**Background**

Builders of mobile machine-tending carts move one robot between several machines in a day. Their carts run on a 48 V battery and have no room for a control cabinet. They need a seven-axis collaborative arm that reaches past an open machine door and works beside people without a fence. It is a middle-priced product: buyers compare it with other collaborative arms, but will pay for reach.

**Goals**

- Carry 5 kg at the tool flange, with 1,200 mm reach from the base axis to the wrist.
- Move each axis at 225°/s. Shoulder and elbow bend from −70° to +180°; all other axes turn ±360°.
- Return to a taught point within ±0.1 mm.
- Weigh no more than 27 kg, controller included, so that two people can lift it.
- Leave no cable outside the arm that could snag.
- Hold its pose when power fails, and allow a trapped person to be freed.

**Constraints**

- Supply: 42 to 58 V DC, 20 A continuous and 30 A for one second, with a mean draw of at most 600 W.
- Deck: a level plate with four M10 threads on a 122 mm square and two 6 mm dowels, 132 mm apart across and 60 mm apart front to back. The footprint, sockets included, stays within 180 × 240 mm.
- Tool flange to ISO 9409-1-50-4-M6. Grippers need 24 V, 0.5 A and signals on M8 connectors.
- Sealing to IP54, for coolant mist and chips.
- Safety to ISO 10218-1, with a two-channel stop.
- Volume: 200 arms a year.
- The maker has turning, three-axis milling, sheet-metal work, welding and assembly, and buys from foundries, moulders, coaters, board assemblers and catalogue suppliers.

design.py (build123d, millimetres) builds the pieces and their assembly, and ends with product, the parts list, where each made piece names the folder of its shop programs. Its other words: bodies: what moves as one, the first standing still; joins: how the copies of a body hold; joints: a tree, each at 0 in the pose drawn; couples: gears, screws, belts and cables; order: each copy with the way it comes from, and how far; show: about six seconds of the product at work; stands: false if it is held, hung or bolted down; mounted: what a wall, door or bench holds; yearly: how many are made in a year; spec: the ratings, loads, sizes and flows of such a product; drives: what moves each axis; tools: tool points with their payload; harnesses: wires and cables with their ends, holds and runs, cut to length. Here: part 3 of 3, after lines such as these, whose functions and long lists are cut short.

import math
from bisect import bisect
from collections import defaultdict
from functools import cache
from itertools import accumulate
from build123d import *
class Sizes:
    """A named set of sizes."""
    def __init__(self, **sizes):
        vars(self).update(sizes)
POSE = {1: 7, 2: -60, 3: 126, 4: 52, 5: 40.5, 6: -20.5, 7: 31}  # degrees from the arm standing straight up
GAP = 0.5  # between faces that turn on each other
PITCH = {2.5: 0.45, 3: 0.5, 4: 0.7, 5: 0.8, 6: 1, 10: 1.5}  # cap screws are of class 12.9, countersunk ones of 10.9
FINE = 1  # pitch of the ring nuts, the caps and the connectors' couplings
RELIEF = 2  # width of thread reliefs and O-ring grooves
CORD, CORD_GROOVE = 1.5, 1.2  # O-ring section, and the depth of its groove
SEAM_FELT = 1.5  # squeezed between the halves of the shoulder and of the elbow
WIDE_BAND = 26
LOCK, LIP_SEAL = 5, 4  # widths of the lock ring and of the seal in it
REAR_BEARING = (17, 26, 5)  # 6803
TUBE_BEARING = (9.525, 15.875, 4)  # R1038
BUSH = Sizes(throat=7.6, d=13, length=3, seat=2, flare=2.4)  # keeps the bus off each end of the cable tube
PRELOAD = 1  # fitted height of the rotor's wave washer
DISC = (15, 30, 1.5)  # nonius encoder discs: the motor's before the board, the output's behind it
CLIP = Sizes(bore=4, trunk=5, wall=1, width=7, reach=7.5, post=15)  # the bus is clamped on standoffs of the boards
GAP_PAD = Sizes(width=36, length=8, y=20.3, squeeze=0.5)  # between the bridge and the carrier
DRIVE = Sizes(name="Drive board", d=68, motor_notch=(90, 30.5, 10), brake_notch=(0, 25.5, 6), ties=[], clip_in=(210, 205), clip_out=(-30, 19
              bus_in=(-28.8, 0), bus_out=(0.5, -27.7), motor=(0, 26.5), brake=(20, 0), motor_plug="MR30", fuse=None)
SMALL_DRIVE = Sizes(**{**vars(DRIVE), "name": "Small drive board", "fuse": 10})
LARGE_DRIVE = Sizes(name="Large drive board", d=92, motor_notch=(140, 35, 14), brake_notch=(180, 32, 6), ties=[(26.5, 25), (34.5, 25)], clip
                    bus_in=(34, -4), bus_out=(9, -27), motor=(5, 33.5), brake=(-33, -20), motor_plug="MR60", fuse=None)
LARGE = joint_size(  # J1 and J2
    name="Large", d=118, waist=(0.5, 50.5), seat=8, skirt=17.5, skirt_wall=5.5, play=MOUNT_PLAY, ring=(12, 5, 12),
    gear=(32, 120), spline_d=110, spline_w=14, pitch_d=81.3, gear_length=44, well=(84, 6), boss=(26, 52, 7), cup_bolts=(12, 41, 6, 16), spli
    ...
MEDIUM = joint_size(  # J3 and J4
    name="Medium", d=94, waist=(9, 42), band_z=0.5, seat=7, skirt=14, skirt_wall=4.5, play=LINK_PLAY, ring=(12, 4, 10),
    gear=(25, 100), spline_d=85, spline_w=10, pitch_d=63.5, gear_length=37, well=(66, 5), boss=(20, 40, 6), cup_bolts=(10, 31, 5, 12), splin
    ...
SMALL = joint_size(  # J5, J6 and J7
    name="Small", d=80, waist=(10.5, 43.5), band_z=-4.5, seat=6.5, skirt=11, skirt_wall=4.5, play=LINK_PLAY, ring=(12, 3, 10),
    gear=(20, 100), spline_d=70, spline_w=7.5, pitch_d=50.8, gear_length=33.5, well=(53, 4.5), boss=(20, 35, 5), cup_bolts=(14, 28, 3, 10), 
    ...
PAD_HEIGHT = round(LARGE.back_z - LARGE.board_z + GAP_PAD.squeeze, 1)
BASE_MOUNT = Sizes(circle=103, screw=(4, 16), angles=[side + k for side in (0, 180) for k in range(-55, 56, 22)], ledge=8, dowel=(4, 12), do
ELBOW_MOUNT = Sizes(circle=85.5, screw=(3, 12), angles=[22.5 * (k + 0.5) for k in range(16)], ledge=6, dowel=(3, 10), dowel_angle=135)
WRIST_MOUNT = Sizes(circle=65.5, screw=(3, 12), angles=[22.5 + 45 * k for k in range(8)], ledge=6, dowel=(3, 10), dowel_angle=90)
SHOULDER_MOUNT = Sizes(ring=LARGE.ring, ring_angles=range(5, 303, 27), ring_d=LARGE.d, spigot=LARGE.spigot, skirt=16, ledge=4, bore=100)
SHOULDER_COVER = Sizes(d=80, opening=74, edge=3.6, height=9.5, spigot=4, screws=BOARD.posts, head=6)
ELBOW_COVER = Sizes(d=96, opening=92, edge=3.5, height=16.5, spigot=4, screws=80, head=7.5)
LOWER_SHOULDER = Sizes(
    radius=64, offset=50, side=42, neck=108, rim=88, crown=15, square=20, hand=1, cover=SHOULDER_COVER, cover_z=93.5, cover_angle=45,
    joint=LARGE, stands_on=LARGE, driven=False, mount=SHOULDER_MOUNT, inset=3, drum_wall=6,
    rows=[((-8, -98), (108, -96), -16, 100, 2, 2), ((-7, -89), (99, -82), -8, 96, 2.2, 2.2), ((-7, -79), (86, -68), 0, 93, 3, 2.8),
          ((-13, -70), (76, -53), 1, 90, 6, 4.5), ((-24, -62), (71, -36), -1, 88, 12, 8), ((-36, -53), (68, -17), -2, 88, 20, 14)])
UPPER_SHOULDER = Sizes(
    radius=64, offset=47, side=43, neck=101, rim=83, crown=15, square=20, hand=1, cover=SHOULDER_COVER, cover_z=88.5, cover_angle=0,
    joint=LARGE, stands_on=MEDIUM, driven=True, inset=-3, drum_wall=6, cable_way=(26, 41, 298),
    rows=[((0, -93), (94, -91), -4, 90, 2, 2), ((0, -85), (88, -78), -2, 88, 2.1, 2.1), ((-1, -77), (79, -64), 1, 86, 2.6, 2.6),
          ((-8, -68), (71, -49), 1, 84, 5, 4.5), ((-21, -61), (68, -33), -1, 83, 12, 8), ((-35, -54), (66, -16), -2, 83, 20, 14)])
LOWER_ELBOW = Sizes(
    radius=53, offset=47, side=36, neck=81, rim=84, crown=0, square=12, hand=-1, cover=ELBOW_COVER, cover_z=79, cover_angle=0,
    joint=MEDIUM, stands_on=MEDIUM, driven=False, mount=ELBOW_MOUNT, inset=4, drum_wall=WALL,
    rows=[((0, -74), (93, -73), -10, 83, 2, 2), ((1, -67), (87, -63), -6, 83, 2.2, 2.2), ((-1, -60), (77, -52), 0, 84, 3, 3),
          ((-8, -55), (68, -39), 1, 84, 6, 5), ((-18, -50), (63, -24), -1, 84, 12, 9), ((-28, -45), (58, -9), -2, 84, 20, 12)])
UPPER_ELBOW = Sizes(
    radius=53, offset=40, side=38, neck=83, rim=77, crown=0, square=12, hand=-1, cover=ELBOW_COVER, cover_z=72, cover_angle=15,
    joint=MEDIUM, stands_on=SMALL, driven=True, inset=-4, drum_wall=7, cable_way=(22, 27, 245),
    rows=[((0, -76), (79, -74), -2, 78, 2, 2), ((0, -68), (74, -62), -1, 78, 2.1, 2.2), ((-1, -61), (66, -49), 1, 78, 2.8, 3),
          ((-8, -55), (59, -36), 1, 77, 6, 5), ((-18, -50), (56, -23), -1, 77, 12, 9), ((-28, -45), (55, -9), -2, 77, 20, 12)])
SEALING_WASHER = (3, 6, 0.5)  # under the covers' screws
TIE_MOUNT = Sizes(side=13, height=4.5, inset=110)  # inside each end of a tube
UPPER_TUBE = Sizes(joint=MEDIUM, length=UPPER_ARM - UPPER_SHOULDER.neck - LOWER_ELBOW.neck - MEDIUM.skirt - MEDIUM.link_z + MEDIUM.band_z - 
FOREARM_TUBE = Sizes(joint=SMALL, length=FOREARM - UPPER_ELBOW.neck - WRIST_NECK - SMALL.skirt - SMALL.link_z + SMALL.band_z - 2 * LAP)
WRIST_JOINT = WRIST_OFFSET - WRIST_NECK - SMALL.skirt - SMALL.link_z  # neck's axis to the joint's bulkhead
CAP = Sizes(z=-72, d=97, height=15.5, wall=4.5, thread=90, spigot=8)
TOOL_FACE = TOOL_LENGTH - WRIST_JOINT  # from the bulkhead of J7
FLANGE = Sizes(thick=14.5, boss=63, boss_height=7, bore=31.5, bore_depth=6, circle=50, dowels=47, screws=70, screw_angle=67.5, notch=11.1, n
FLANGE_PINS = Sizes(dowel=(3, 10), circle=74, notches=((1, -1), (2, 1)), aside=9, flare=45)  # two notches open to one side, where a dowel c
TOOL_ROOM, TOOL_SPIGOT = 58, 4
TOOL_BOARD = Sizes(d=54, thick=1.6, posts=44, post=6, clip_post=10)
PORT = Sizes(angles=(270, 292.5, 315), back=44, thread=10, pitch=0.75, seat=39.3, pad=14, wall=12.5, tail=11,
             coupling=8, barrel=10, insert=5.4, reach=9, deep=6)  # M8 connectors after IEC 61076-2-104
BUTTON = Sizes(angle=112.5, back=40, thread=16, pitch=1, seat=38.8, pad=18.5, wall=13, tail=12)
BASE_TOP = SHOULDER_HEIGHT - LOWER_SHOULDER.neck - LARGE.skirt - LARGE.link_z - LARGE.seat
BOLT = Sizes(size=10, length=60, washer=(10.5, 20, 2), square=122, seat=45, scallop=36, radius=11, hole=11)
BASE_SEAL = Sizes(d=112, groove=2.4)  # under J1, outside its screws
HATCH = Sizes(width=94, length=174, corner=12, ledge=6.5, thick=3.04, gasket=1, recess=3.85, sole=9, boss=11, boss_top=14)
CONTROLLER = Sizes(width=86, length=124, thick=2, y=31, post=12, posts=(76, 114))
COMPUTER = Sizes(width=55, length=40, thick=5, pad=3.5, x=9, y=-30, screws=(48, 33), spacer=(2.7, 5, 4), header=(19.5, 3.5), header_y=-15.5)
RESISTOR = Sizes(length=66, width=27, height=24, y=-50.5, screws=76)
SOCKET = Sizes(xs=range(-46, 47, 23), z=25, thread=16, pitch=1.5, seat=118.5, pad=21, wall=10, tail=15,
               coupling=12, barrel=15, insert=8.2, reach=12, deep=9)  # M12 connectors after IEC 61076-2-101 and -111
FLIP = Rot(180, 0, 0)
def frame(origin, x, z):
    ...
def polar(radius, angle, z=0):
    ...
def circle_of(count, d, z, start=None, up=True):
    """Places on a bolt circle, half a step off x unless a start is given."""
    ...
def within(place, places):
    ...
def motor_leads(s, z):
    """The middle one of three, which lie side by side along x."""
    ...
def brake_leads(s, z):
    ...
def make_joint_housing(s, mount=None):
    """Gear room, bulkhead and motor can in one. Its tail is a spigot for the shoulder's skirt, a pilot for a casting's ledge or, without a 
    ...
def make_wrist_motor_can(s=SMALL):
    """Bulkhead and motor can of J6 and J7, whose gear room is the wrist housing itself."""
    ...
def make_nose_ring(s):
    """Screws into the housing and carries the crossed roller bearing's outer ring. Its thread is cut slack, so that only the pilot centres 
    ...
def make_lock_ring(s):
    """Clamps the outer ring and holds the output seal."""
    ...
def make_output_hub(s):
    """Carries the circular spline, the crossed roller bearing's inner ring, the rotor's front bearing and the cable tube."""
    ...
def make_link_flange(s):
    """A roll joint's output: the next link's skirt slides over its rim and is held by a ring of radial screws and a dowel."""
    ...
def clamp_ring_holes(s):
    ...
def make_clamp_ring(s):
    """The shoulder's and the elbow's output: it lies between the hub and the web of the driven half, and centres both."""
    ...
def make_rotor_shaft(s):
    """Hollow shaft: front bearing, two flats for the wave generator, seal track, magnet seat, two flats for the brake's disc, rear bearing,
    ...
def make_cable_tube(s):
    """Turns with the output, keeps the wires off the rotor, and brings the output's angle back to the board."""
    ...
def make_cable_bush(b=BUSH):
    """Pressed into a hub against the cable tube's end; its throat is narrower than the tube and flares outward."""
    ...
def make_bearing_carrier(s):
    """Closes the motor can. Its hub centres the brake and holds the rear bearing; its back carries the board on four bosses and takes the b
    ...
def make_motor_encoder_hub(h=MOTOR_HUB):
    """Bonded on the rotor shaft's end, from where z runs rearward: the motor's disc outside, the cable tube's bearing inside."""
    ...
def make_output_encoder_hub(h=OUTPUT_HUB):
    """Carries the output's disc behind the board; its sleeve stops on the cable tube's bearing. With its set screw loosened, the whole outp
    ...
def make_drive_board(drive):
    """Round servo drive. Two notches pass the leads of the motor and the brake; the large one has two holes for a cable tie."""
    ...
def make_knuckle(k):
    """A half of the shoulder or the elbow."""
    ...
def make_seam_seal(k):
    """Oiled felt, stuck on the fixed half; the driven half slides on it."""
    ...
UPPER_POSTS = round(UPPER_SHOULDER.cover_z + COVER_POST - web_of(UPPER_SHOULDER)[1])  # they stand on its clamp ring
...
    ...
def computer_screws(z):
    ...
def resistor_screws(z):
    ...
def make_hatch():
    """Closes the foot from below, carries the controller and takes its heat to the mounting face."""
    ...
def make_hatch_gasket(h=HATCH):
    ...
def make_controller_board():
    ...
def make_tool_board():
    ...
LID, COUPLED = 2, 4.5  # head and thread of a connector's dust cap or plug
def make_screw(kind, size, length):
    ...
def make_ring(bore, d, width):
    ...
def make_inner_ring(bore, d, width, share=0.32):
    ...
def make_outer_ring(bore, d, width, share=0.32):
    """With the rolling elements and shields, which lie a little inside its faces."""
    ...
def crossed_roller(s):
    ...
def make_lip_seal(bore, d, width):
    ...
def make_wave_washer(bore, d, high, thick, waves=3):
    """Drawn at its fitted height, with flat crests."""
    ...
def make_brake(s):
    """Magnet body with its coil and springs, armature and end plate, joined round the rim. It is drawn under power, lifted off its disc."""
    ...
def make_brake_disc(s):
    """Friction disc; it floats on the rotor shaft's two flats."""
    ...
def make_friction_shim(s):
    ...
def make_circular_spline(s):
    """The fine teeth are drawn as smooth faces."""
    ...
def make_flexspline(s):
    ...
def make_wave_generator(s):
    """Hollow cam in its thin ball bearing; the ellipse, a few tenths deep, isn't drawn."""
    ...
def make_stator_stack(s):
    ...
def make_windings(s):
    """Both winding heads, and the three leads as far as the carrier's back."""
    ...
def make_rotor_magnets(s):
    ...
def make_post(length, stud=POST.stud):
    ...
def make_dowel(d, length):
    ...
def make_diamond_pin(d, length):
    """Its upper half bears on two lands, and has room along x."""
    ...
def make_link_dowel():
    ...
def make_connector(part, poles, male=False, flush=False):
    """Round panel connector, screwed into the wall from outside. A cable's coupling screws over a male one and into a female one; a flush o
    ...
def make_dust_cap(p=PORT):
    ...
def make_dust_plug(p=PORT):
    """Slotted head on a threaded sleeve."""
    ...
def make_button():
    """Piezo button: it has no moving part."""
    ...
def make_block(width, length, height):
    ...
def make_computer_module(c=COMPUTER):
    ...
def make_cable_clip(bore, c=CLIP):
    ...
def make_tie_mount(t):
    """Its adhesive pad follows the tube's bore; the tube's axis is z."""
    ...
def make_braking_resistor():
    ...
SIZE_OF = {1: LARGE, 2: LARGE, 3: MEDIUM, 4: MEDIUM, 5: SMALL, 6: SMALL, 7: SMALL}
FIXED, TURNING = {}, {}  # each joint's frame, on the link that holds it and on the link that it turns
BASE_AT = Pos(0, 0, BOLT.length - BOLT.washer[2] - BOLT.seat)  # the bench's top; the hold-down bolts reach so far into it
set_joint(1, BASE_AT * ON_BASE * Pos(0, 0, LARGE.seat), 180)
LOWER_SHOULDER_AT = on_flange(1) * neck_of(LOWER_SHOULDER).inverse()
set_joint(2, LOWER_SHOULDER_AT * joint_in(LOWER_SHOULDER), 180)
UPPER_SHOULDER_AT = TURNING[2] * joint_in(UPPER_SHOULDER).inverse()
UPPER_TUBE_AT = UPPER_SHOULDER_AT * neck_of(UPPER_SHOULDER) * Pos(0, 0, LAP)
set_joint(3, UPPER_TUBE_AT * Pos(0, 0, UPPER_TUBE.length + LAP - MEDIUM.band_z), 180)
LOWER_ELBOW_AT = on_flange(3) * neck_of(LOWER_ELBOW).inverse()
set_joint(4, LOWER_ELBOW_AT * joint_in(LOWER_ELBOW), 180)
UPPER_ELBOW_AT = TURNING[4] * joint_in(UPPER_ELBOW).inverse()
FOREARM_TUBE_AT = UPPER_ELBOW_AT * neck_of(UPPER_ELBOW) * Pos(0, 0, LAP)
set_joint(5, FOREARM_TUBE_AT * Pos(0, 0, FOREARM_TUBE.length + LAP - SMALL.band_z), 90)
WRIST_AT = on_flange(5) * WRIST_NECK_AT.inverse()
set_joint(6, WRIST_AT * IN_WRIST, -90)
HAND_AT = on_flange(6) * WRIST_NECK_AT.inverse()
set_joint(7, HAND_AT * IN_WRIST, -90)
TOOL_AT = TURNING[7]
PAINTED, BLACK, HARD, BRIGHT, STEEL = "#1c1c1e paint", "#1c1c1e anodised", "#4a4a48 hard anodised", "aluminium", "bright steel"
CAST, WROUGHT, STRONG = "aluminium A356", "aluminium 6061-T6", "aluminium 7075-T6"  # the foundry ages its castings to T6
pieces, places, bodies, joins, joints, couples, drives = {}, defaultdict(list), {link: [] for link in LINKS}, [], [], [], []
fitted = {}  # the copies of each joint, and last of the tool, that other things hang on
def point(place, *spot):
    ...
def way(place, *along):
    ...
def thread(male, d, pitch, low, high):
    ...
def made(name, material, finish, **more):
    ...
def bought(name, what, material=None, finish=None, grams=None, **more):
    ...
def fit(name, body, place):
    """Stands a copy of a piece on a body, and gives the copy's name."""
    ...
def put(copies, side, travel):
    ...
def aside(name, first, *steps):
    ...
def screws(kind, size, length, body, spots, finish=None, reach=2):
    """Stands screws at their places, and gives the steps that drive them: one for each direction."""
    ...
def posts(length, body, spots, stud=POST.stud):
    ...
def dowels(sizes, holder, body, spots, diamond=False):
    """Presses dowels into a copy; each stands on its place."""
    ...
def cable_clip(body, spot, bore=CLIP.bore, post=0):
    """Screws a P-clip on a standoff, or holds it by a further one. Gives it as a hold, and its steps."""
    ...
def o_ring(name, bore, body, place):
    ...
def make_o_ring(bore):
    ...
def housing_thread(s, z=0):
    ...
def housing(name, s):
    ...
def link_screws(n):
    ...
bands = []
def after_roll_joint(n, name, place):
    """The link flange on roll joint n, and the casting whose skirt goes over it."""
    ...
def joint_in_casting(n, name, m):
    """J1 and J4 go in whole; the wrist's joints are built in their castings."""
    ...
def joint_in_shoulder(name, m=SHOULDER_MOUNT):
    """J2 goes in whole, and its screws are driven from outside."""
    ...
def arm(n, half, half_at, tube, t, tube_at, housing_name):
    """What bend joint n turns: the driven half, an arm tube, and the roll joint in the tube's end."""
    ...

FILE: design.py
def seam_seal(name, half, body, half_at):
    seal = fit(made(name, "felt", "black felt"), body, half_at * Pos(0, 0, GAP - SEAM_FELT))
    joins.append([seal, half, "glue"])
    return put(seal, way(half_at * FLIP), 70)


def cover(name, k, body, half_at, length):
    c, at = k.cover, half_at * Pos(0, 0, k.cover_z) * Rot(0, 0, k.cover_angle)
    lid = fit(made(name, WROUGHT, BLACK), body, at)
    seal = o_ring(f"{name} seal", c.opening - 2 * CORD_GROOVE, body, at * Pos(0, 0, -c.spigot / 2))
    seats, heads = (within(at, circle_of(2, c.screws, c.head + lift, 0)) for lift in (0, SEALING_WASHER[2]))
    washers = [fit(bought("Sealing washer", "sealing washer {} x {} x {}, nylon".format(*SEALING_WASHER), "PA6", "black plastic", 0.01), body, seat) for seat in seats]
    return [aside(lid, lid, put(seal, way(at * FLIP), 8)), put(f"@{lid}", way(at), 25), put(washers, way(at), 15), *screws("ISO7380", 3, length, body, heads, STEEL)]


def cap(body, wrist_at):
    at = wrist_at * Pos(0, 0, CAP.z) * FLIP
    lid = fit(made("Wrist cap", WROUGHT, BLACK, threads=[thread(True, CAP.thread, FINE, -CAP.spigot, -RELIEF)]), body, at)
    return [aside(lid, lid, put(o_ring("Wrist cap seal", CAP_GROOVE, body, at * Pos(0, 0, -RELIEF / 2)), way(wrist_at), 12)), put(f"@{lid}", way(at), 25)]


def screwed_in(part):
    return [thread(True, part.thread, part.pitch, -part.tail, 0)]


def connector(name, kind, part, grams, capped=False):
    coupling = thread("female" not in kind, part.coupling, FINE, part.reach, part.reach - part.deep)
    return bought(name, f"circular connector {kind}, panel, with O-ring and leads", "brass, nickel plated", "blackened steel" if "flush" in kind else "nickel", grams,
                  threads=screwed_in(part) + [coupling] * capped)


ABOVE, BELOW = [0, 0, 1], [0, 0, -1]
RESISTOR_AT = BASE_AT * Pos(0, RESISTOR.y, HATCH.thick)
CONTROLLER_AT = BASE_AT * Pos(0, CONTROLLER.y, HATCH.thick + CONTROLLER.post)
TOOL_BOARD_AT = TOOL_AT * Pos(0, 0, HEAD_END - TOOL_SPIGOT - TOOL_BOARD.post) * Rot(0, 0, 22.5) * FLIP
SOCKET_KINDS = {"Power inlet": "M12 L, 4 pins, male, 63 V, 16 A a pin", "Pendant socket": "M12 A, 12 pins, female, 30 V, 1.5 A", "Safety socket": "M12 A, 17 pins, female, 30 V, 1.5 A",
                "Signal socket": "M12 A, 8 pins, female, 30 V, 2 A", "Network socket": "M12 D, 4 pins, female, 250 V, 4 A"}
PORT_KINDS = {"Tool socket": "M8 A, 8 pins, female, 30 V, 1.5 A", "Tool plug": "M8 A, 8 pins, male, 30 V, 1.5 A", "Tool bus socket": "M8 A, 4 pins, female, flush, 30 V, 3 A"}


def controller():
    top = HATCH.thick + CONTROLLER.post
    hatch, board = fit(made("Hatch", "aluminium 5052-H32", BRIGHT), "base", BASE_AT), fit(made("Controller board", "FR4", "green plastic"), "base", CONTROLLER_AT)
    tapped = [{"male": False, "d": 2.5, "pitch": PITCH[2.5], "from": point(spot), "to": point(spot, 0, 0, COMPUTER.thick)} for spot in grid(*COMPUTER.screws, 0, 0)]
    computer = fit(bought("Computer module", "computer module 55 x 40, 5 V 4 W, with heat spreader", "FR4, aluminium", BRIGHT, 30, threads=tapped), "base",
                   CONTROLLER_AT * Pos(COMPUTER.x, COMPUTER.y, -COMPUTER.spacer[2] - COMPUTER.thick))
    spacer = bought("Computer spacer", "round spacer {} x {} x {}, brass".format(*COMPUTER.spacer), "brass", "brass", 0.5)
    spacers = [fit(spacer, "base", spot) for spot in within(CONTROLLER_AT, computer_screws(-COMPUTER.spacer[2]))]
    pad = fit(bought("Thermal pad", "thermal gap pad 50 x 35 x 3.5, squeezed to 3", "silicone", "grey rubber", 12), "base", CONTROLLER_AT * Pos(COMPUTER.x, COMPUTER.y, -CONTROLLER.post))
    resistor = fit(bought("Braking resistor", "aluminium-housed resistor 2.2 ohm 100 W, with a thermal cut-out that opens at 100 C, and leads", "aluminium", "gold", 115), "base", RESISTOR_AT)
    standoffs = posts(CONTROLLER.post, "base", within(BASE_AT, controller_posts(HATCH.thick)), 3)
    [clamping] = screws("ISO4762", 3, 5, "base", within(BASE_AT, resistor_screws(HATCH.thick + 2)))
    joins.extend([copy, hatch, "glue"] for copy in (pad, resistor, *standoffs["put"], *clamping["put"]))  # the adhesive also seals the tapped holes
    return [aside("controller board", computer, put(spacers, ABOVE, 10), put(board, ABOVE, 10), *screws("ISO4762", 2.5, 10, "base", within(CONTROLLER_AT, computer_screws(CONTROLLER.thick)))),
            aside("controller", hatch, standoffs, put(pad, ABOVE, 15), put(resistor, ABOVE, 20),
                  clamping, put("@controller board", ABOVE, 25), *screws("ISO4762", 3, 6, "base", within(BASE_AT, controller_posts(top + CONTROLLER.thick)))),
            put(fit(made("Hatch gasket", "rubber EPDM", "black rubber"), "base", BASE_AT * Pos(0, 0, HATCH.thick)), BELOW, 10), put("@controller", BELOW, 50), *screws("ISO10642", 3, 8, "base", within(BASE_AT, hatch_screws(0)))]


def tool():
    front, flange_at = way(TOOL_AT), TOOL_AT * Pos(0, 0, HEAD_END)
    head, pin = fit(made("Tool head", WROUGHT, BLACK), "tool", TOOL_AT), FLANGE_PINS.dowel
    steps = [put(head, front, 20), *link_screws(7), dowels(pin, head, "tool", within(TOOL_AT, flange_pins(HEAD_END + 3 - pin[1])))]
    for (name, kind), spot, lid in zip(PORT_KINDS.items(), within(TOOL_AT, PORTS), ("plug", "cap", None)):
        steps.append(put(fit(connector(name, kind, PORT, 6, bool(lid)), "tool", spot), way(spot), 20))
        if lid:
            coupling = [thread(lid == "plug", PORT.coupling, FINE, PORT.reach, PORT.reach - COUPLED)]
            steps.append(put(fit(bought(f"Dust {lid}", f"screw {lid} for an M8 connector", "PA6", "black plastic", 0.3, threads=coupling), "tool", spot), way(spot), 12))
    button = fit(bought("Free drive button", "piezo push button 16 mm, momentary, 24 V, with O-ring and leads", "stainless steel", STEEL, 12, threads=screwed_in(BUTTON)), "tool", TOOL_AT * BUTTON_AT)
    seal = o_ring("Tool flange seal", TOOL_ROOM - 2 * CORD_GROOVE, "tool", flange_at * Pos(0, 0, -TOOL_SPIGOT / 2))
    tops = within(flange_at, tool_posts(-TOOL_SPIGOT - TOOL_BOARD.post - TOOL_BOARD.thick))
    hold, clipped = cable_clip("tool", TOOL_BOARD_AT * Pos(-TOOL_BOARD.posts / 2, 0, TOOL_BOARD.thick + TOOL_BOARD.clip_post))
    fitted[8] = Sizes(board=fit(made("Tool board", "FR4", "green plastic"), "tool", TOOL_BOARD_AT), arriving=hold)
    return [*steps, put(button, way(TOOL_AT * BUTTON_AT), 20),
            aside("tool flange", fit(made("Tool flange", STRONG, BLACK), "tool", flange_at), put(seal, way(TOOL_BOARD_AT), 8), posts(TOOL_BOARD.post, "tool", within(flange_at, tool_posts(-TOOL_SPIGOT))),
                  put(fitted[8].board, way(TOOL_BOARD_AT), 10),
                  *screws("ISO4762", 3, 5, "tool", tops[:1]), posts(TOOL_BOARD.clip_post, "tool", tops[1:]), *clipped),
            put("@tool flange", front, 45), *screws("ISO4762", 6, 16, "tool", within(TOOL_AT, rim_screws(TOOL_FACE - FLANGE.notch_depth)), STEEL)]


wrist_housing = made("Wrist housing", CAST, PAINTED, threads=[housing_thread(SMALL, WRIST_JOINT), thread(False, CAP.thread, FINE, CAP.z + RELIEF, CAP.z + CAP.spigot)])
washers = [fit(bought("Bolt washer", f"ISO7089 M{BOLT.size}", finish=STEEL), "base", spot) for spot in within(BASE_AT, base_bolts(BOLT.seat))]
bolts = screws("ISO4762", BOLT.size, BOLT.length, "base", within(BASE_AT, base_bolts(BOLT.seat + BOLT.washer[2])))[0]["put"]

order = [
    {"put": [fit(made("Base", CAST, PAINTED), "base", BASE_AT)]},
    put([fit(connector(name, kind, SOCKET, 20), "base", spot) for (name, kind), spot in zip(SOCKET_KINDS.items(), within(BASE_AT, SOCKETS))], [0, 1, 0], 25),
    put(o_ring("Base seal", BASE_SEAL.d - CORD, "base", BASE_AT * Pos(0, 0, BASE_TOP - CORD_GROOVE / 2)), ABOVE, 10),
    *joint_in_casting(1, housing("Base joint housing", LARGE), BASE_MOUNT),
    *after_roll_joint(1, made("Lower shoulder", CAST, PAINTED), LOWER_SHOULDER_AT),
    *joint_in_shoulder(housing("Shoulder joint housing", LARGE)),
    *controller(),
    seam_seal("Shoulder seam seal", "Lower shoulder-1", "shoulder", LOWER_SHOULDER_AT),
    *arm(2, "Upper shoulder", UPPER_SHOULDER_AT, "Upper arm tube", UPPER_TUBE, UPPER_TUBE_AT, "Upper arm joint housing"),
    *after_roll_joint(3, made("Lower elbow", CAST, PAINTED), LOWER_ELBOW_AT),
    *joint_in_casting(4, housing("Elbow joint housing", MEDIUM), ELBOW_MOUNT),
    seam_seal("Elbow seam seal", "Lower elbow-1", "elbow", LOWER_ELBOW_AT),
    *arm(4, "Upper elbow", UPPER_ELBOW_AT, "Forearm tube", FOREARM_TUBE, FOREARM_TUBE_AT, "Forearm joint housing"),
    *after_roll_joint(5, wrist_housing, WRIST_AT),
    *joint_in_casting(6, made("Wrist motor can", WROUGHT, BRIGHT), WRIST_MOUNT),
    *after_roll_joint(6, wrist_housing, HAND_AT),
    *joint_in_casting(7, "Wrist motor can", WRIST_MOUNT),
    *tool(),
    posts(UPPER_POSTS, "upper arm", within(TURNING[2], clamp_ring_holes(LARGE)[-1].places)),
    *cover("Shoulder cover", LOWER_SHOULDER, "shoulder", LOWER_SHOULDER_AT, 6),
    *cover("Shoulder cover", UPPER_SHOULDER, "upper arm", UPPER_SHOULDER_AT, 6),
    *cover("Elbow cover", LOWER_ELBOW, "elbow", LOWER_ELBOW_AT, 20),
    *cover("Elbow cover", UPPER_ELBOW, "forearm", UPPER_ELBOW_AT, 20),
    *cap("wrist", WRIST_AT),
    *cap("hand", HAND_AT),
    *bands,
    *({"put": [copy], "path": [[0, 0, BOLT.length + 5], [4 * spot.position.X, 0, 0]]} for copy, spot in zip(washers + bolts, 2 * base_bolts(0))),
]


# ================================================================ Wiring
# 48 V, 20 A without end and 30 A for a second: all four pins of the inlet, a 20 A blade fuse, a soft-start switch and an ideal diode on the controller, which plans the moves within that.
#   The controller's converters lie ahead of that switch; a resistor and a capacitor damp the supply lead's ringing when it is plugged in or switched on live.
#   Four pairs go to J1's drive, and four through J1 and from drive to drive as far as J5's: they bear all that the inlet gives, and need no other fuse.
#   Four thinner pairs go on to the tool board, behind a slow 10 A fuse at the outlets of J5 to J7. J6, J7, their brakes and the tool take 9.4 A, all at their ratings at once.
#   The diode keeps braking energy out of the supply. The chopper sends it through a 10 A blade fuse to the resistor on the hatch: 1.6 kW at 60 V.
#   The resistor's thermal cut-out, or either processor, opens the soft-start switch; the controller itself stays alive.
# STO_A and STO_B, 24 V, run with the bus from two force-guided relays, each behind one processor and one channel of the stop loop: the pendant's button, then the cell's on the safety socket.
#   A button makes the drives stop the arm, and 0.4 s later its relays drop by themselves. Either line then cuts every gate driver and brake coil, and the brakes' springs close.
#   GUARD_A and GUARD_B, on the safety socket, are the protective stop of a door or scanner. Each processor reads one, watches the arm's speed and force on the bus, and can drop its relay.
# RESCUE, 24 V, comes from a hold-to-run button on the pendant. It lets a brake be lifted in short pulses while the bridges stay dead, so that the arm can be moved by hand.
# Three converters on the controller give 24 V: 1 A for the stop circuit and the chopper's 12 V, 1 A for the pendant, and 1.5 A behind a resettable fuse for the signal socket. A fourth gives the computer 5 V.
# 24 V, 1 A on the tool board: the three tool connectors.
# 12 V, 5 V and 3.3 V on each drive board: gate drivers, the readers of both encoder discs, which sit on the board and need no cable, and the processor.
# Each motor and each brake has its own leads to its joint's drive board. The free-drive button goes to the tool board.

PAIRS, INLET_AMPS = 4, 20


def bus_pins(fused=False):
    """The nets of a two-row bus plug, pin by pin."""
    return [*["+48V_OUT" if fused else "+48V"] * PAIRS, "STO_A", None, "CANH", *["GND"] * PAIRS, "RESCUE", "STO_B", "CANL"]


TOOL_BUS = [*["+48V_IN"] * PAIRS, "CANH", *["GND"] * PAIRS, "CANL"]
INLET, INLET_POLES = ["+48V_IN", "+48V_IN", "GND", "GND"], {1: "brown", 4: "black", 2: "white", 3: "blue"}  # M12 L-coded: poles 1 and 4 are plus, 2 and 3 the return
PENDANT = ["+24V_PENDANT", "GND", "TEST_A", "LOOP_A", "ENABLE_A", "RESCUE", "TEST_B", "LOOP_B", "ENABLE_B", "GND", "PENDANT_A", "PENDANT_B"]
SAFETY = ["LOOP_A", "GND", "STOP_A", "TEST_A", "GUARD_A", "GND", "LOOP_B", "STOP_B", "TEST_B", "GUARD_B"]
SIGNALS = ["+24V", "GND", "IN1", "IN2", "IN3", "IN4", "OUT1", "OUT2"]
USER_SIGNALS = ["+24V_USER", *SIGNALS[1:]]
TOOL_SIGNALS = ["+24V", "GND", "IN5", "IN6", "IN7", "IN8", "OUT3", "OUT4"]
TOOL_PORT, NETWORK, RESISTOR_LEADS = ["+24V", "GND", "TOOL_A", "TOOL_B"], ["TXP", "TXN", "RXP", "RXN"], ["CHOPPER", "+48V_DUMP", "CUT_OUT", "CUT_BACK"]
BUS_COLOURS = {"+48V": "red", "GND": "black", "STO_A": "orange", "STO_B": "blue", "RESCUE": "white", "CANH": "twisted pair yellow", "CANL": "twisted pair green"}
TRUNK, BRANCH = (20, INLET_AMPS / PAIRS), (24, SMALL_DRIVE.fuse / PAIRS)  # AWG and amps of a supply wire, before and behind J5's fuse
MOTOR_LEADS = {LARGE: "AWG12", MEDIUM: "1 mm2", SMALL: "AWG20"}  # peaks of a second are 43, 28 and 13 A
CORE_COLOURS = ["white", "brown", "green", "yellow", "grey", "pink", "blue", "red", "black", "violet", "grey-pink", "red-blue"]  # DIN 47100
harnesses = []


def plug_on(board, ref, **more):
    return {"board": board, "ref": ref, **more}


def leads_of(copy, place, **more):
    return {"on": copy, "by": "lead", "at": point(place), "out": way(place), "row": way(place, 1, 0, 0), **more}


def harness(name, after, start, end, via, wires, holds={}, **run):
    """One run from end to end. A wire is (net, pin at the start, pin at the end, size and colour, amps)."""
    harnesses.append({"name": name, "after": after, "ends": {"a": start, "b": end}, "holds": holds, "runs": [{"via": ["a", *via, "b"], **run}],
                      "wires": [[net, f"a.{a}", f"b.{b}", size, amps] for net, a, b, size, amps in wires]})


def over_board(n, *spots):
    """Points over a drive board, by radius, angle and height."""
    return [point(fitted[n].board_at, *polar(*spot)) for spot in spots]


def joint_leads(n, motor_length, brake_length, *loop):
    """Both pass the board by its notches and turn into their sockets."""
    s, j, at, drive = SIZE_OF[n], fitted[n], FIXED[n], SIZE_OF[n].drive
    motor, brake = (over_board(n, (root + 3, angle, 1)) for angle, root, _ in (drive.motor_notch, drive.brake_notch))
    lying = {"out": way(j.board_at, -1, 0, 0)} if s is LARGE else {}
    harness(f"J{n} motor leads", j.board, leads_of(j.windings, at * motor_leads(s, s.back_z), pitch=s.lead_pitch), plug_on(j.board, "J3", by=drive.motor_plug, fitted_in_place=True, **lying),
            [motor_length, *motor, *over_board(n, *loop)], [(phase, k, k, f"{MOTOR_LEADS[s]} PTFE {colour}", s.amps) for k, (phase, colour) in enumerate(zip("UVW", ("brown", "black", "grey")), 1)], dressed=bool(loop))
    harness(f"J{n} brake leads", j.board, leads_of(j.brake, at * brake_leads(s, s.carrier_z), pitch=1.5), plug_on(j.board, "J4", fitted_in_place=True),
            [brake_length, *brake], [("+48V", 1, 1, "AWG26 PTFE red", 0.5), ("BRAKE", 2, 2, "AWG26 PTFE blue", 0.5)], cover="sleeve")


def through(n):
    """Down the cable tube."""
    s = SIZE_OF[n]
    return [point(FIXED[n], 0, 0, z) for z in (s.tube_z - BUSH.length, s.board_z, s.face_z - 5, s.link_z + s.web)]


def tube_ties(tube, t, tube_at):
    x = tube_bore(t) / 2 - TIE_MOUNT.height - 2
    return {name: {"tie": f"{tube} tie mount-{k}", "at": point(tube_at, x, 0, z), "along": way(tube_at)} for k, name, z in ((1, "root", TIE_MOUNT.inset), (2, "tip", t.length - TIE_MOUNT.inset))}


def bus(n, after, via, ties={}, leaving={}, arriving={}):
    """The bus through joint n, held at the board that it leaves or passes and at the next; via begins and ends with the lengths to its plugs.
    Its first housing goes on after the wires are threaded. Through a joint they run single and loose, so that each twists by itself, and they fill less than half the cable tube.
    On the stretch along the axis alone, a full turn is at most 2200 degrees a metre for the trunk's wire, which bears 2540, and 2780 for the branch's, which bears 3430."""
    fused = n and SIZE_OF[n].drive.fuse
    gauge, amps = BRANCH if fused else TRUNK
    holds = {**ties, "in": {**fitted[n + 1].arriving, **arriving}, **({"out": {**fitted[n].leaving, **leaving}} if n else {})}
    start = plug_on(fitted[n].board, "J2", fitted_in_place=True, **leaving) if n > 1 else plug_on("Controller board-1", ("J2", "J7")[n], fitted_in_place=bool(n), keyed="label")
    sent, taken = bus_pins(fused), TOOL_BUS if n == 7 else bus_pins()
    wires = []
    for net, colour in BUS_COLOURS.items():
        size, load = (gauge, amps) if net in ("+48V", "GND") else (26, 0.05)
        for a, b in zip(*([k for k, name in enumerate(pins) if name and name.startswith(net)] for pins in (sent, taken))):
            wires.append((net if sent[a] == taken[b] else f"{sent[a]}>{taken[b]}", a + 1, b + 1, f"AWG{size} PTFE flex {colour}", load))
    harness(f"Bus {n}", after, start, plug_on(fitted[n + 1].board, "J1", **arriving), via, wires, holds, **({} if n else {"cover": "braid"}))


def in_tool(*spots):
    """Points over the tool board, by radius, angle and height."""
    return [point(TOOL_BOARD_AT, *polar(*spot)) for spot in spots]


def clipped(n):
    return fitted[n].leaving["by"]


def pigtail(name, after, place, board, ref, nets, length, *points, size="AWG28 PTFE", amps=0.5, poles=None, colours=CORE_COLOURS, **run):
    """The leads of a part whose poles stand in a ring. Nets and poles are listed in the order of the board's pins."""
    poles = poles or range(1, len(nets) + 1)
    pins = {str(pole): point(place, *polar(1.9, 360 * k / len(nets))) for k, pole in enumerate(sorted(poles), 1)}
    harness(f"{name} leads", after, leads_of(f"{name}-1", place, pins=pins), plug_on(board, ref, fitted_in_place="Tool" in name, keyed="label"), [length, *points],
            [(net, pole, k, f"{size} {colours[k - 1]}", amps) for k, (net, pole) in enumerate(zip(nets, poles), 1)], **run)


for n, leads in enumerate(((26, 28), (26, 28), (55, 32), (71, 32, (33, 100, 11), (29, 125, 16), (18, 140, 21), (13, 105, 24.5), (20, 90, 25.5)), (55, 41), (55, 41), (55, 41)), 1):
    joint_leads(n, *leads)
bus(0, "@J2", [112, *over_board(1, (48, 55, 18)), "in", 17])
bus(1, "@J2", [90, "out", 322, *through(1), point(LOWER_SHOULDER_AT, 46, -80, 55), *over_board(2, (56, 47, 2)), "in", 17])
bus(2, "Upper arm tube tie mount-2", [50, *over_board(2, (28, 215, 10)), "out", 440, *through(2), *(point(UPPER_SHOULDER_AT, *polar(r, UPPER_SHOULDER.cable_way[2], z)) for r, z in ((24, 85), (38, 80.5), (62, 74), (86, 66))),
                                      "root", 100, "tip", 140, *over_board(3, (28, 250, 30)), "in", 24],
    tube_ties("Upper arm tube", UPPER_TUBE, UPPER_TUBE_AT), {"after": "@Upper arm tube"}, {"after": clipped(3)})
bus(3, clipped(3), [82, "out", 384, *through(3), point(LOWER_ELBOW_AT, -46, -50, 45), *over_board(4, (44, 285, 2), (35, 245, 10)), "in", 24], arriving={"after": "@J4"})
bus(4, "Forearm tube tie mount-2", [28, "out", 396, *through(4), *(point(UPPER_ELBOW_AT, *polar(r, UPPER_ELBOW.cable_way[2], z)) for r, z in ((19, 77.5), (38, 64), (52, 63))), "root", 130, "tip", 122, *over_board(5, (28, 250, 30)), "in", 24],
    tube_ties("Forearm tube", FOREARM_TUBE, FOREARM_TUBE_AT), {"after": "@Forearm tube"}, {"after": clipped(5)})
for n, at, lead, free in ((5, WRIST_AT, 82, 345), (6, HAND_AT, 28, 280)):
    bus(n, clipped(n), [lead, "out", free, *through(n), point(at, 44, 0, -18), point(at, *polar(33, 15, -34)), *over_board(n + 1, (38, 280, 0), (36, 245, 14)), "in", 23], arriving={"after": clipped(n + 1)})
bus(7, "Free drive button-1", [28, "out", 225, *through(7), *in_tool((10, -20, 20), (19, -70, 15), (19, -125, 15)), "in", 36])

inlet, pendant, safety, signals, network = (BASE_AT * socket * Pos(0, 0, -SOCKET.tail) * FLIP for socket in SOCKETS)
pigtail("Power inlet", "@J2", inlet, "Controller board-1", "J1", INLET, 90, size="AWG14 PTFE", amps=INLET_AMPS / 2, poles=list(INLET_POLES), colours=list(INLET_POLES.values()))
pigtail("Pendant socket", "@J2", pendant, "Controller board-1", "J3", PENDANT, 80)
pigtail("Safety socket", "@J2", safety, "Controller board-1", "J8", SAFETY, 75, amps=0.05)
pigtail("Signal socket", "@J2", signals, "Controller board-1", "J4", USER_SIGNALS, 80, size="AWG24 PTFE", amps=1.5)
pigtail("Network socket", "@J2", network, "Controller board-1", "J5", NETWORK, 80, amps=0.05, poles=(1, 3, 2, 4), cover="twisted")
pigtail("Braking resistor", "@controller board", RESISTOR_AT * frame((-RESISTOR.length / 2, 0, 11), (0, 1, 0), (-1, 0, 0)), "Controller board-1", "J6", RESISTOR_LEADS, 90, size="AWG16 PTFE", amps=7)
socket, plug, port = (TOOL_AT * port * Pos(0, 0, -PORT.tail) * FLIP for port in PORTS)
pigtail("Tool socket", "Free drive button-1", socket, "Tool board-1", "J2", SIGNALS, 70)
pigtail("Tool plug", "Free drive button-1", plug, "Tool board-1", "J3", TOOL_SIGNALS, 66, *in_tool((20, 60, 16), (24, 20, 16), (22, -15, 18)))
pigtail("Tool bus socket", "Free drive button-1", port, "Tool board-1", "J4", TOOL_PORT, 70, *in_tool((20, 35, 13), (22, -15, 11), (18, -60, 13)), poles=(1, 3, 2, 4), cover="twisted")
pigtail("Free drive button", "Free drive button-1", TOOL_AT * BUTTON_AT * Pos(0, 0, -BUTTON.tail) * FLIP, "Tool board-1", "J5", ["FREE", "GND"], 70, *in_tool((21, -55, 11), (21, 5, 8), (16, 60, 13)), amps=0.01)


def copies(name, piece):
    return [place * piece for place in places[name]]


if __name__ == "__main__":
    assembly = Compound(children=[
        *copies("Base", make_base()),  # Base
        *copies("Base joint housing", make_joint_housing(LARGE, BASE_MOUNT)),  # Base joint housing
        *copies("Shoulder joint housing", make_joint_housing(LARGE, SHOULDER_MOUNT)),  # Shoulder joint housing
        *copies("Large rotor shaft", make_rotor_shaft(LARGE)),  # Large rotor shaft
        *copies("Large bearing carrier", make_bearing_carrier(LARGE)),  # Large bearing carrier
        *copies("Motor encoder hub", make_motor_encoder_hub()),  # Motor encoder hub
        *copies("Output encoder hub", make_output_encoder_hub()),  # Output encoder hub
        *copies("Cable bush", make_cable_bush()),  # Cable bush
        *copies("Large nose ring", make_nose_ring(LARGE)),  # Large nose ring
        *copies("Large lock ring", make_lock_ring(LARGE)),  # Large lock ring
        *copies("Large output hub", make_output_hub(LARGE)),  # Large output hub
        *copies("Large cable tube", make_cable_tube(LARGE)),  # Large cable tube
        *copies("Large drive board", make_drive_board(LARGE_DRIVE)),  # Large drive board
        *copies("Drive board", make_drive_board(DRIVE)),  # Drive board
        *copies("Small drive board", make_drive_board(SMALL_DRIVE)),  # Small drive board
        *copies("Large joint band", make_band(LARGE, LARGE.skirt)),  # Large joint band
        *copies("Large link flange", make_link_flange(LARGE)),  # Large link flange
        *copies("Lower shoulder", make_knuckle(LOWER_SHOULDER)),  # Lower shoulder
        *copies("Hatch", make_hatch()),  # Hatch
        *copies("Controller board", make_controller_board()),  # Controller board
        *copies("Hatch gasket", make_hatch_gasket()),  # Hatch gasket
        *copies("Shoulder seam seal", make_seam_seal(LOWER_SHOULDER)),  # Shoulder seam seal
        *copies("Upper arm tube", make_arm_tube(UPPER_TUBE)),  # Upper arm tube
        *copies("Large clamp ring", make_clamp_ring(LARGE)),  # Large clamp ring
        *copies("Upper shoulder", make_knuckle(UPPER_SHOULDER)),  # Upper shoulder
        *copies("Upper arm joint housing", make_joint_housing(MEDIUM)),  # Upper arm joint housing
        *copies("Medium rotor shaft", make_rotor_shaft(MEDIUM)),  # Medium rotor shaft
        *copies("Medium bearing carrier", make_bearing_carrier(MEDIUM)),  # Medium bearing carrier
        *copies("Medium nose ring", make_nose_ring(MEDIUM)),  # Medium nose ring
        *copies("Medium lock ring", make_lock_ring(MEDIUM)),  # Medium lock ring
        *copies("Medium output hub", make_output_hub(MEDIUM)),  # Medium output hub
        *copies("Medium cable tube", make_cable_tube(MEDIUM)),  # Medium cable tube
        *copies("Upper arm tube band", make_band(MEDIUM, WIDE_BAND)),  # Upper arm tube band
        *copies("Medium joint band", make_band(MEDIUM, MEDIUM.skirt)),  # Medium joint band
        *copies("Medium link flange", make_link_flange(MEDIUM)),  # Medium link flange
        *copies("Lower elbow", make_knuckle(LOWER_ELBOW)),  # Lower elbow
        *copies("Elbow joint housing", make_joint_housing(MEDIUM, ELBOW_MOUNT)),  # Elbow joint housing
        *copies("Elbow seam seal", make_seam_seal(LOWER_ELBOW)),  # Elbow seam seal
        *copies("Forearm tube", make_arm_tube(FOREARM_TUBE)),  # Forearm tube
        *copies("Medium clamp ring", make_clamp_ring(MEDIUM)),  # Medium clamp ring
        *copies("Upper elbow", make_knuckle(UPPER_ELBOW)),  # Upper elbow
        *copies("Forearm joint housing", make_joint_housing(SMALL)),  # Forearm joint housing
        *copies("Small rotor shaft", make_rotor_shaft(SMALL)),  # Small rotor shaft
        *copies("Small bearing carrier", make_bearing_carrier(SMALL)),  # Small bearing carrier
        *copies("Small nose ring", make_nose_ring(SMALL)),  # Small nose ring
        *copies("Small lock ring", make_lock_ring(SMALL)),  # Small lock ring
        *copies("Small output hub", make_output_hub(SMALL)),  # Small output hub
        *copies("Small cable tube", make_cable_tube(SMALL)),  # Small cable tube
        *copies("Forearm tube band", make_band(SMALL, WIDE_BAND)),  # Forearm tube band
        *copies("Small joint band", make_band(SMALL, SMALL.skirt)),  # Small joint band
        *copies("Small link flange", make_link_flange(SMALL)),  # Small link flange
        *copies("Wrist housing", make_wrist_housing()),  # Wrist housing
        *copies("Wrist motor can", make_wrist_motor_can()),  # Wrist motor can
        *copies("Tool head", make_tool_head()),  # Tool head
        *copies("Tool board", make_tool_board()),  # Tool board
        *copies("Tool flange", make_tool_flange()),  # Tool flange
        *copies("Shoulder cover", make_shoulder_cover()),  # Shoulder cover
        *copies("Elbow cover", make_elbow_cover()),  # Elbow cover
        *copies("Wrist cap", make_wrist_cap()),  # Wrist cap
        *copies("Bolt washer", make_ring(*BOLT.washer)),  # Bolt washer
        *copies("Power inlet", make_connector(SOCKET, 4, male=True)),  # Power inlet
        *copies("Pendant socket", make_connector(SOCKET, 12)),  # Pendant socket
        *copies("Safety socket", make_connector(SOCKET, 17)),  # Safety socket
        *copies("Signal socket", make_connector(SOCKET, 8)),  # Signal socket
        *copies("Network socket", make_connector(SOCKET, 4)),  # Network socket
        *copies("Base seal", make_o_ring(BASE_SEAL.d - CORD)),  # Base seal
        *copies("Shaft seal 25", make_lip_seal(*LARGE.shaft_seal)),  # Shaft seal 25
        *copies("Large stator stack", make_stator_stack(LARGE)),  # Large stator stack
        *copies("Large stator windings", make_windings(LARGE)),  # Large stator windings
        *copies("Large flexspline", make_flexspline(LARGE)),  # Large flexspline
        *copies("Large rotor magnets", make_rotor_magnets(LARGE)),  # Large rotor magnets
        *copies("Large friction shim", make_friction_shim(LARGE)),  # Large friction shim
        *copies("Large brake", make_brake(LARGE)),  # Large brake
        *copies("Large brake disc", make_brake_disc(LARGE)),  # Large brake disc
        *copies("Bearing 6803 inner ring", make_inner_ring(*REAR_BEARING)),  # Bearing 6803 inner ring
        *copies("Bearing 6803 outer ring", make_outer_ring(*REAR_BEARING)),  # Bearing 6803 outer ring
        *copies("Large wave generator", make_wave_generator(LARGE)),  # Large wave generator
        *copies("Bearing 6804 inner ring", make_inner_ring(*LARGE.front_bearing)),  # Bearing 6804 inner ring
        *copies("Bearing 6804 outer ring", make_outer_ring(*LARGE.front_bearing)),  # Bearing 6804 outer ring
        *copies("Preload washer 32", make_wave_washer(26, 31.2, PRELOAD, 0.38)),  # Preload washer 32
        *copies("Encoder disc", make_ring(*DISC)),  # Encoder disc
        *copies("Gap pad", make_block(GAP_PAD.width, GAP_PAD.length, PAD_HEIGHT)),  # Gap pad
        *copies("Standoff M3x10", make_post(10)),  # Standoff M3x10
        *copies("Large crossed roller inner ring", make_inner_ring(*crossed_roller(LARGE))),  # Large crossed roller inner ring
        *copies("Large crossed roller outer ring", make_outer_ring(*crossed_roller(LARGE))),  # Large crossed roller outer ring
        *copies("Large output seal", make_lip_seal(LARGE.collar, LARGE.seal_d, LIP_SEAL)),  # Large output seal
        *copies("Large circular spline", make_circular_spline(LARGE)),  # Large circular spline
        *copies("Dowel 4x16", make_dowel(4, 16)),  # Dowel 4x16
        *copies("Diamond pin 4x12", make_diamond_pin(4, 12)),  # Diamond pin 4x12
        *copies("Diamond pin 3x10", make_diamond_pin(3, 10)),  # Diamond pin 3x10
        *copies("Dowel 3x10", make_dowel(3, 10)),  # Dowel 3x10
        *copies("Link dowel", make_link_dowel()),  # Link dowel
        *copies("Large nose seal", make_o_ring(LARGE.nose_groove)),  # Large nose seal
        *copies("Bearing R1038 inner ring", make_inner_ring(*TUBE_BEARING)),  # Bearing R1038 inner ring
        *copies("Bearing R1038 outer ring", make_outer_ring(*TUBE_BEARING)),  # Bearing R1038 outer ring
        *copies("Standoff M3x15", make_post(15)),  # Standoff M3x15
        *copies("Cable clip 4", make_cable_clip(CLIP.bore)),  # Cable clip 4
        *copies("Cable clip 5", make_cable_clip(CLIP.trunk)),  # Cable clip 5
        *copies("Large skirt seal", make_o_ring(LARGE.skirt_seal)),  # Large skirt seal
        *copies("Standoff M3x12", make_post(12)),  # Standoff M3x12
        *copies("Standoff M3x20", make_post(20)),  # Standoff M3x20
        *copies("Standoff M3x35", make_post(35)),  # Standoff M3x35
        *copies("Computer module", make_computer_module()),  # Computer module
        *copies("Computer spacer", make_ring(*COMPUTER.spacer)),  # Computer spacer
        *copies("Thermal pad", make_block(COMPUTER.width - 5, COMPUTER.length - 5, COMPUTER.pad)),  # Thermal pad
        *copies("Braking resistor", make_braking_resistor()),  # Braking resistor
        *copies("Standoff M3x12 short", make_post(CONTROLLER.post, 3)),  # Standoff M3x12 short
        *copies("Upper arm tube tie mount", make_tie_mount(UPPER_TUBE)),  # Upper arm tube tie mount
        *copies("Shaft seal 17", make_lip_seal(*SMALL.shaft_seal)),  # Shaft seal 17
        *copies("Medium stator stack", make_stator_stack(MEDIUM)),  # Medium stator stack
        *copies("Medium stator windings", make_windings(MEDIUM)),  # Medium stator windings
        *copies("Medium flexspline", make_flexspline(MEDIUM)),  # Medium flexspline
        *copies("Medium rotor magnets", make_rotor_magnets(MEDIUM)),  # Medium rotor magnets
        *copies("Medium friction shim", make_friction_shim(MEDIUM)),  # Medium friction shim
        *copies("Medium brake", make_brake(MEDIUM)),  # Medium brake
        *copies("Medium brake disc", make_brake_disc(MEDIUM)),  # Medium brake disc
        *copies("Medium wave generator", make_wave_generator(MEDIUM)),  # Medium wave generator
        *copies("Bearing 6802 inner ring", make_inner_ring(*SMALL.front_bearing)),  # Bearing 6802 inner ring
        *copies("Bearing 6802 outer ring", make_outer_ring(*SMALL.front_bearing)),  # Bearing 6802 outer ring
        *copies("Preload washer 24", make_wave_washer(19, 23.2, PRELOAD, 0.3)),  # Preload washer 24
        *copies("Medium crossed roller inner ring", make_inner_ring(*crossed_roller(MEDIUM))),  # Medium crossed roller inner ring
        *copies("Medium crossed roller outer ring", make_outer_ring(*crossed_roller(MEDIUM))),  # Medium crossed roller outer ring
        *copies("Medium output seal", make_lip_seal(MEDIUM.collar, MEDIUM.seal_d, LIP_SEAL)),  # Medium output seal
        *copies("Medium circular spline", make_circular_spline(MEDIUM)),  # Medium circular spline
        *copies("Medium nose seal", make_o_ring(MEDIUM.nose_groove)),  # Medium nose seal
        *copies("Medium skirt seal", make_o_ring(MEDIUM.skirt_seal)),  # Medium skirt seal
        *copies("Forearm tube tie mount", make_tie_mount(FOREARM_TUBE)),  # Forearm tube tie mount
        *copies("Small stator stack", make_stator_stack(SMALL)),  # Small stator stack
        *copies("Small stator windings", make_windings(SMALL)),  # Small stator windings
        *copies("Small flexspline", make_flexspline(SMALL)),  # Small flexspline
        *copies("Small rotor magnets", make_rotor_magnets(SMALL)),  # Small rotor magnets
        *copies("Small friction shim", make_friction_shim(SMALL)),  # Small friction shim
        *copies("Small brake", make_brake(SMALL)),  # Small brake
        *copies("Small brake disc", make_brake_disc(SMALL)),  # Small brake disc
        *copies("Small wave generator", make_wave_generator(SMALL)),  # Small wave generator
        *copies("Small crossed roller inner ring", make_inner_ring(*crossed_roller(SMALL))),  # Small crossed roller inner ring
        *copies("Small crossed roller outer ring", make_outer_ring(*crossed_roller(SMALL))),  # Small crossed roller outer ring
        *copies("Small output seal", make_lip_seal(SMALL.collar, SMALL.seal_d, LIP_SEAL)),  # Small output seal
        *copies("Small circular spline", make_circular_spline(SMALL)),  # Small circular spline
        *copies("Small nose seal", make_o_ring(SMALL.nose_groove)),  # Small nose seal
        *copies("Small skirt seal", make_o_ring(SMALL.skirt_seal)),  # Small skirt seal
        *copies("Tool socket", make_connector(PORT, 8)),  # Tool socket
        *copies("Dust plug", make_dust_plug()),  # Dust plug

        *copies("Dust cap", make_dust_cap()),  # Dust cap
        *copies("Tool plug", make_connector(PORT, 8, male=True)),  # Tool plug
        *copies("Tool bus socket", make_connector(PORT, 4, flush=True)),  # Tool bus socket
        *copies("Free drive button", make_button()),  # Free drive button
        *copies("Tool flange seal", make_o_ring(TOOL_ROOM - 2 * CORD_GROOVE)),  # Tool flange seal
        *copies("Standoff M3x6", make_post(6)),  # Standoff M3x6
        *copies("Standoff M3x17", make_post(17)),  # Standoff M3x17
        *copies("Standoff M3x80", make_post(80)),  # Standoff M3x80
        *copies("Shoulder cover seal", make_o_ring(SHOULDER_COVER.opening - 2 * CORD_GROOVE)),  # Shoulder cover seal
        *copies("Sealing washer", make_ring(*SEALING_WASHER)),  # Sealing washer
        *copies("Elbow cover seal", make_o_ring(ELBOW_COVER.opening - 2 * CORD_GROOVE)),  # Elbow cover seal
        *copies("Wrist cap seal", make_o_ring(CAP_GROOVE)),  # Wrist cap seal
        *copies("Button screw M3x20", make_screw("ISO7380", 3, 20)),  # Button screw M3x20
        *copies("Button screw M3x6", make_screw("ISO7380", 3, 6)),  # Button screw M3x6
        *copies("Cap screw M10x60", make_screw("ISO4762", 10, 60)),  # Cap screw M10x60
        *copies("Cap screw M2.5x8", make_screw("ISO4762", 2.5, 8)),  # Cap screw M2.5x8
        *copies("Cap screw M2.5x10", make_screw("ISO4762", 2.5, 10)),  # Cap screw M2.5x10
        *copies("Cap screw M3x10", make_screw("ISO4762", 3, 10)),  # Cap screw M3x10
        *copies("Cap screw M3x12", make_screw("ISO4762", 3, 12)),  # Cap screw M3x12
        *copies("Cap screw M3x5", make_screw("ISO4762", 3, 5)),  # Cap screw M3x5
        *copies("Cap screw M3x6", make_screw("ISO4762", 3, 6)),  # Cap screw M3x6
        *copies("Cap screw M4x16", make_screw("ISO4762", 4, 16)),  # Cap screw M4x16
        *copies("Cap screw M5x12", make_screw("ISO4762", 5, 12)),  # Cap screw M5x12
        *copies("Cap screw M5x20", make_screw("ISO4762", 5, 20)),  # Cap screw M5x20
        *copies("Cap screw M6x16", make_screw("ISO4762", 6, 16)),  # Cap screw M6x16
        *copies("Cap screw M5x25", make_screw("ISO4762", 5, 25)),  # Cap screw M5x25
        *copies("Set screw M3x5", make_screw("ISO4026", 3, 5)),  # Set screw M3x5
        *copies("Countersunk screw M3x10", make_screw("ISO10642", 3, 10)),  # Countersunk screw M3x10
        *copies("Countersunk screw M3x8", make_screw("ISO10642", 3, 8)),  # Countersunk screw M3x8
        *copies("Countersunk screw M4x10", make_screw("ISO10642", 4, 10)),  # Countersunk screw M4x10
        *copies("Countersunk screw M5x12", make_screw("ISO10642", 5, 12)),  # Countersunk screw M5x12
    ])

product = {
    "name": "Seven-axis collaborative arm, 1200 mm, 5 kg, controller in the base",
    "yearly": 200,
    "pieces": pieces,
    "bodies": bodies,
    "joins": joins,
    "joints": joints,
    "couples": couples,
    "drives": drives,
    "tools": [{"on": "Tool flange-1", "at": point(TOOL_AT, 0, 0, TOOL_FACE), "payload_kg": 5}],
    "harnesses": harnesses,
    "order": order,
    "show": [{"move": {f"J{n}": angle - POSE[n] for n, angle in enumerate(angles, 1)}, "seconds": seconds} for angles, seconds in (
        ((120, 10, 0, 85, 90, 85, 0), 1.6), ((120, 30, 0, 95, 90, 55, 0), 0.8), ((120, 10, 0, 85, 90, 85, 0), 0.7), ((240, 10, 0, 85, 90, 85, -340), 1.6),
        ((240, 30, 0, 95, 90, 55, -340), 0.8), ((200, 25, 60, 85, 60, 70, -180), 0.9), (tuple(POSE.values()), 1.6))],
    "stands": False,
    "mounted": ["Base-1", *bolts],
    "spec": {"grams": 27000, "volts": 48, "watts": 600, "ip": 54, "mates": [["Tool flange-1", "PCD 50"]]},
}
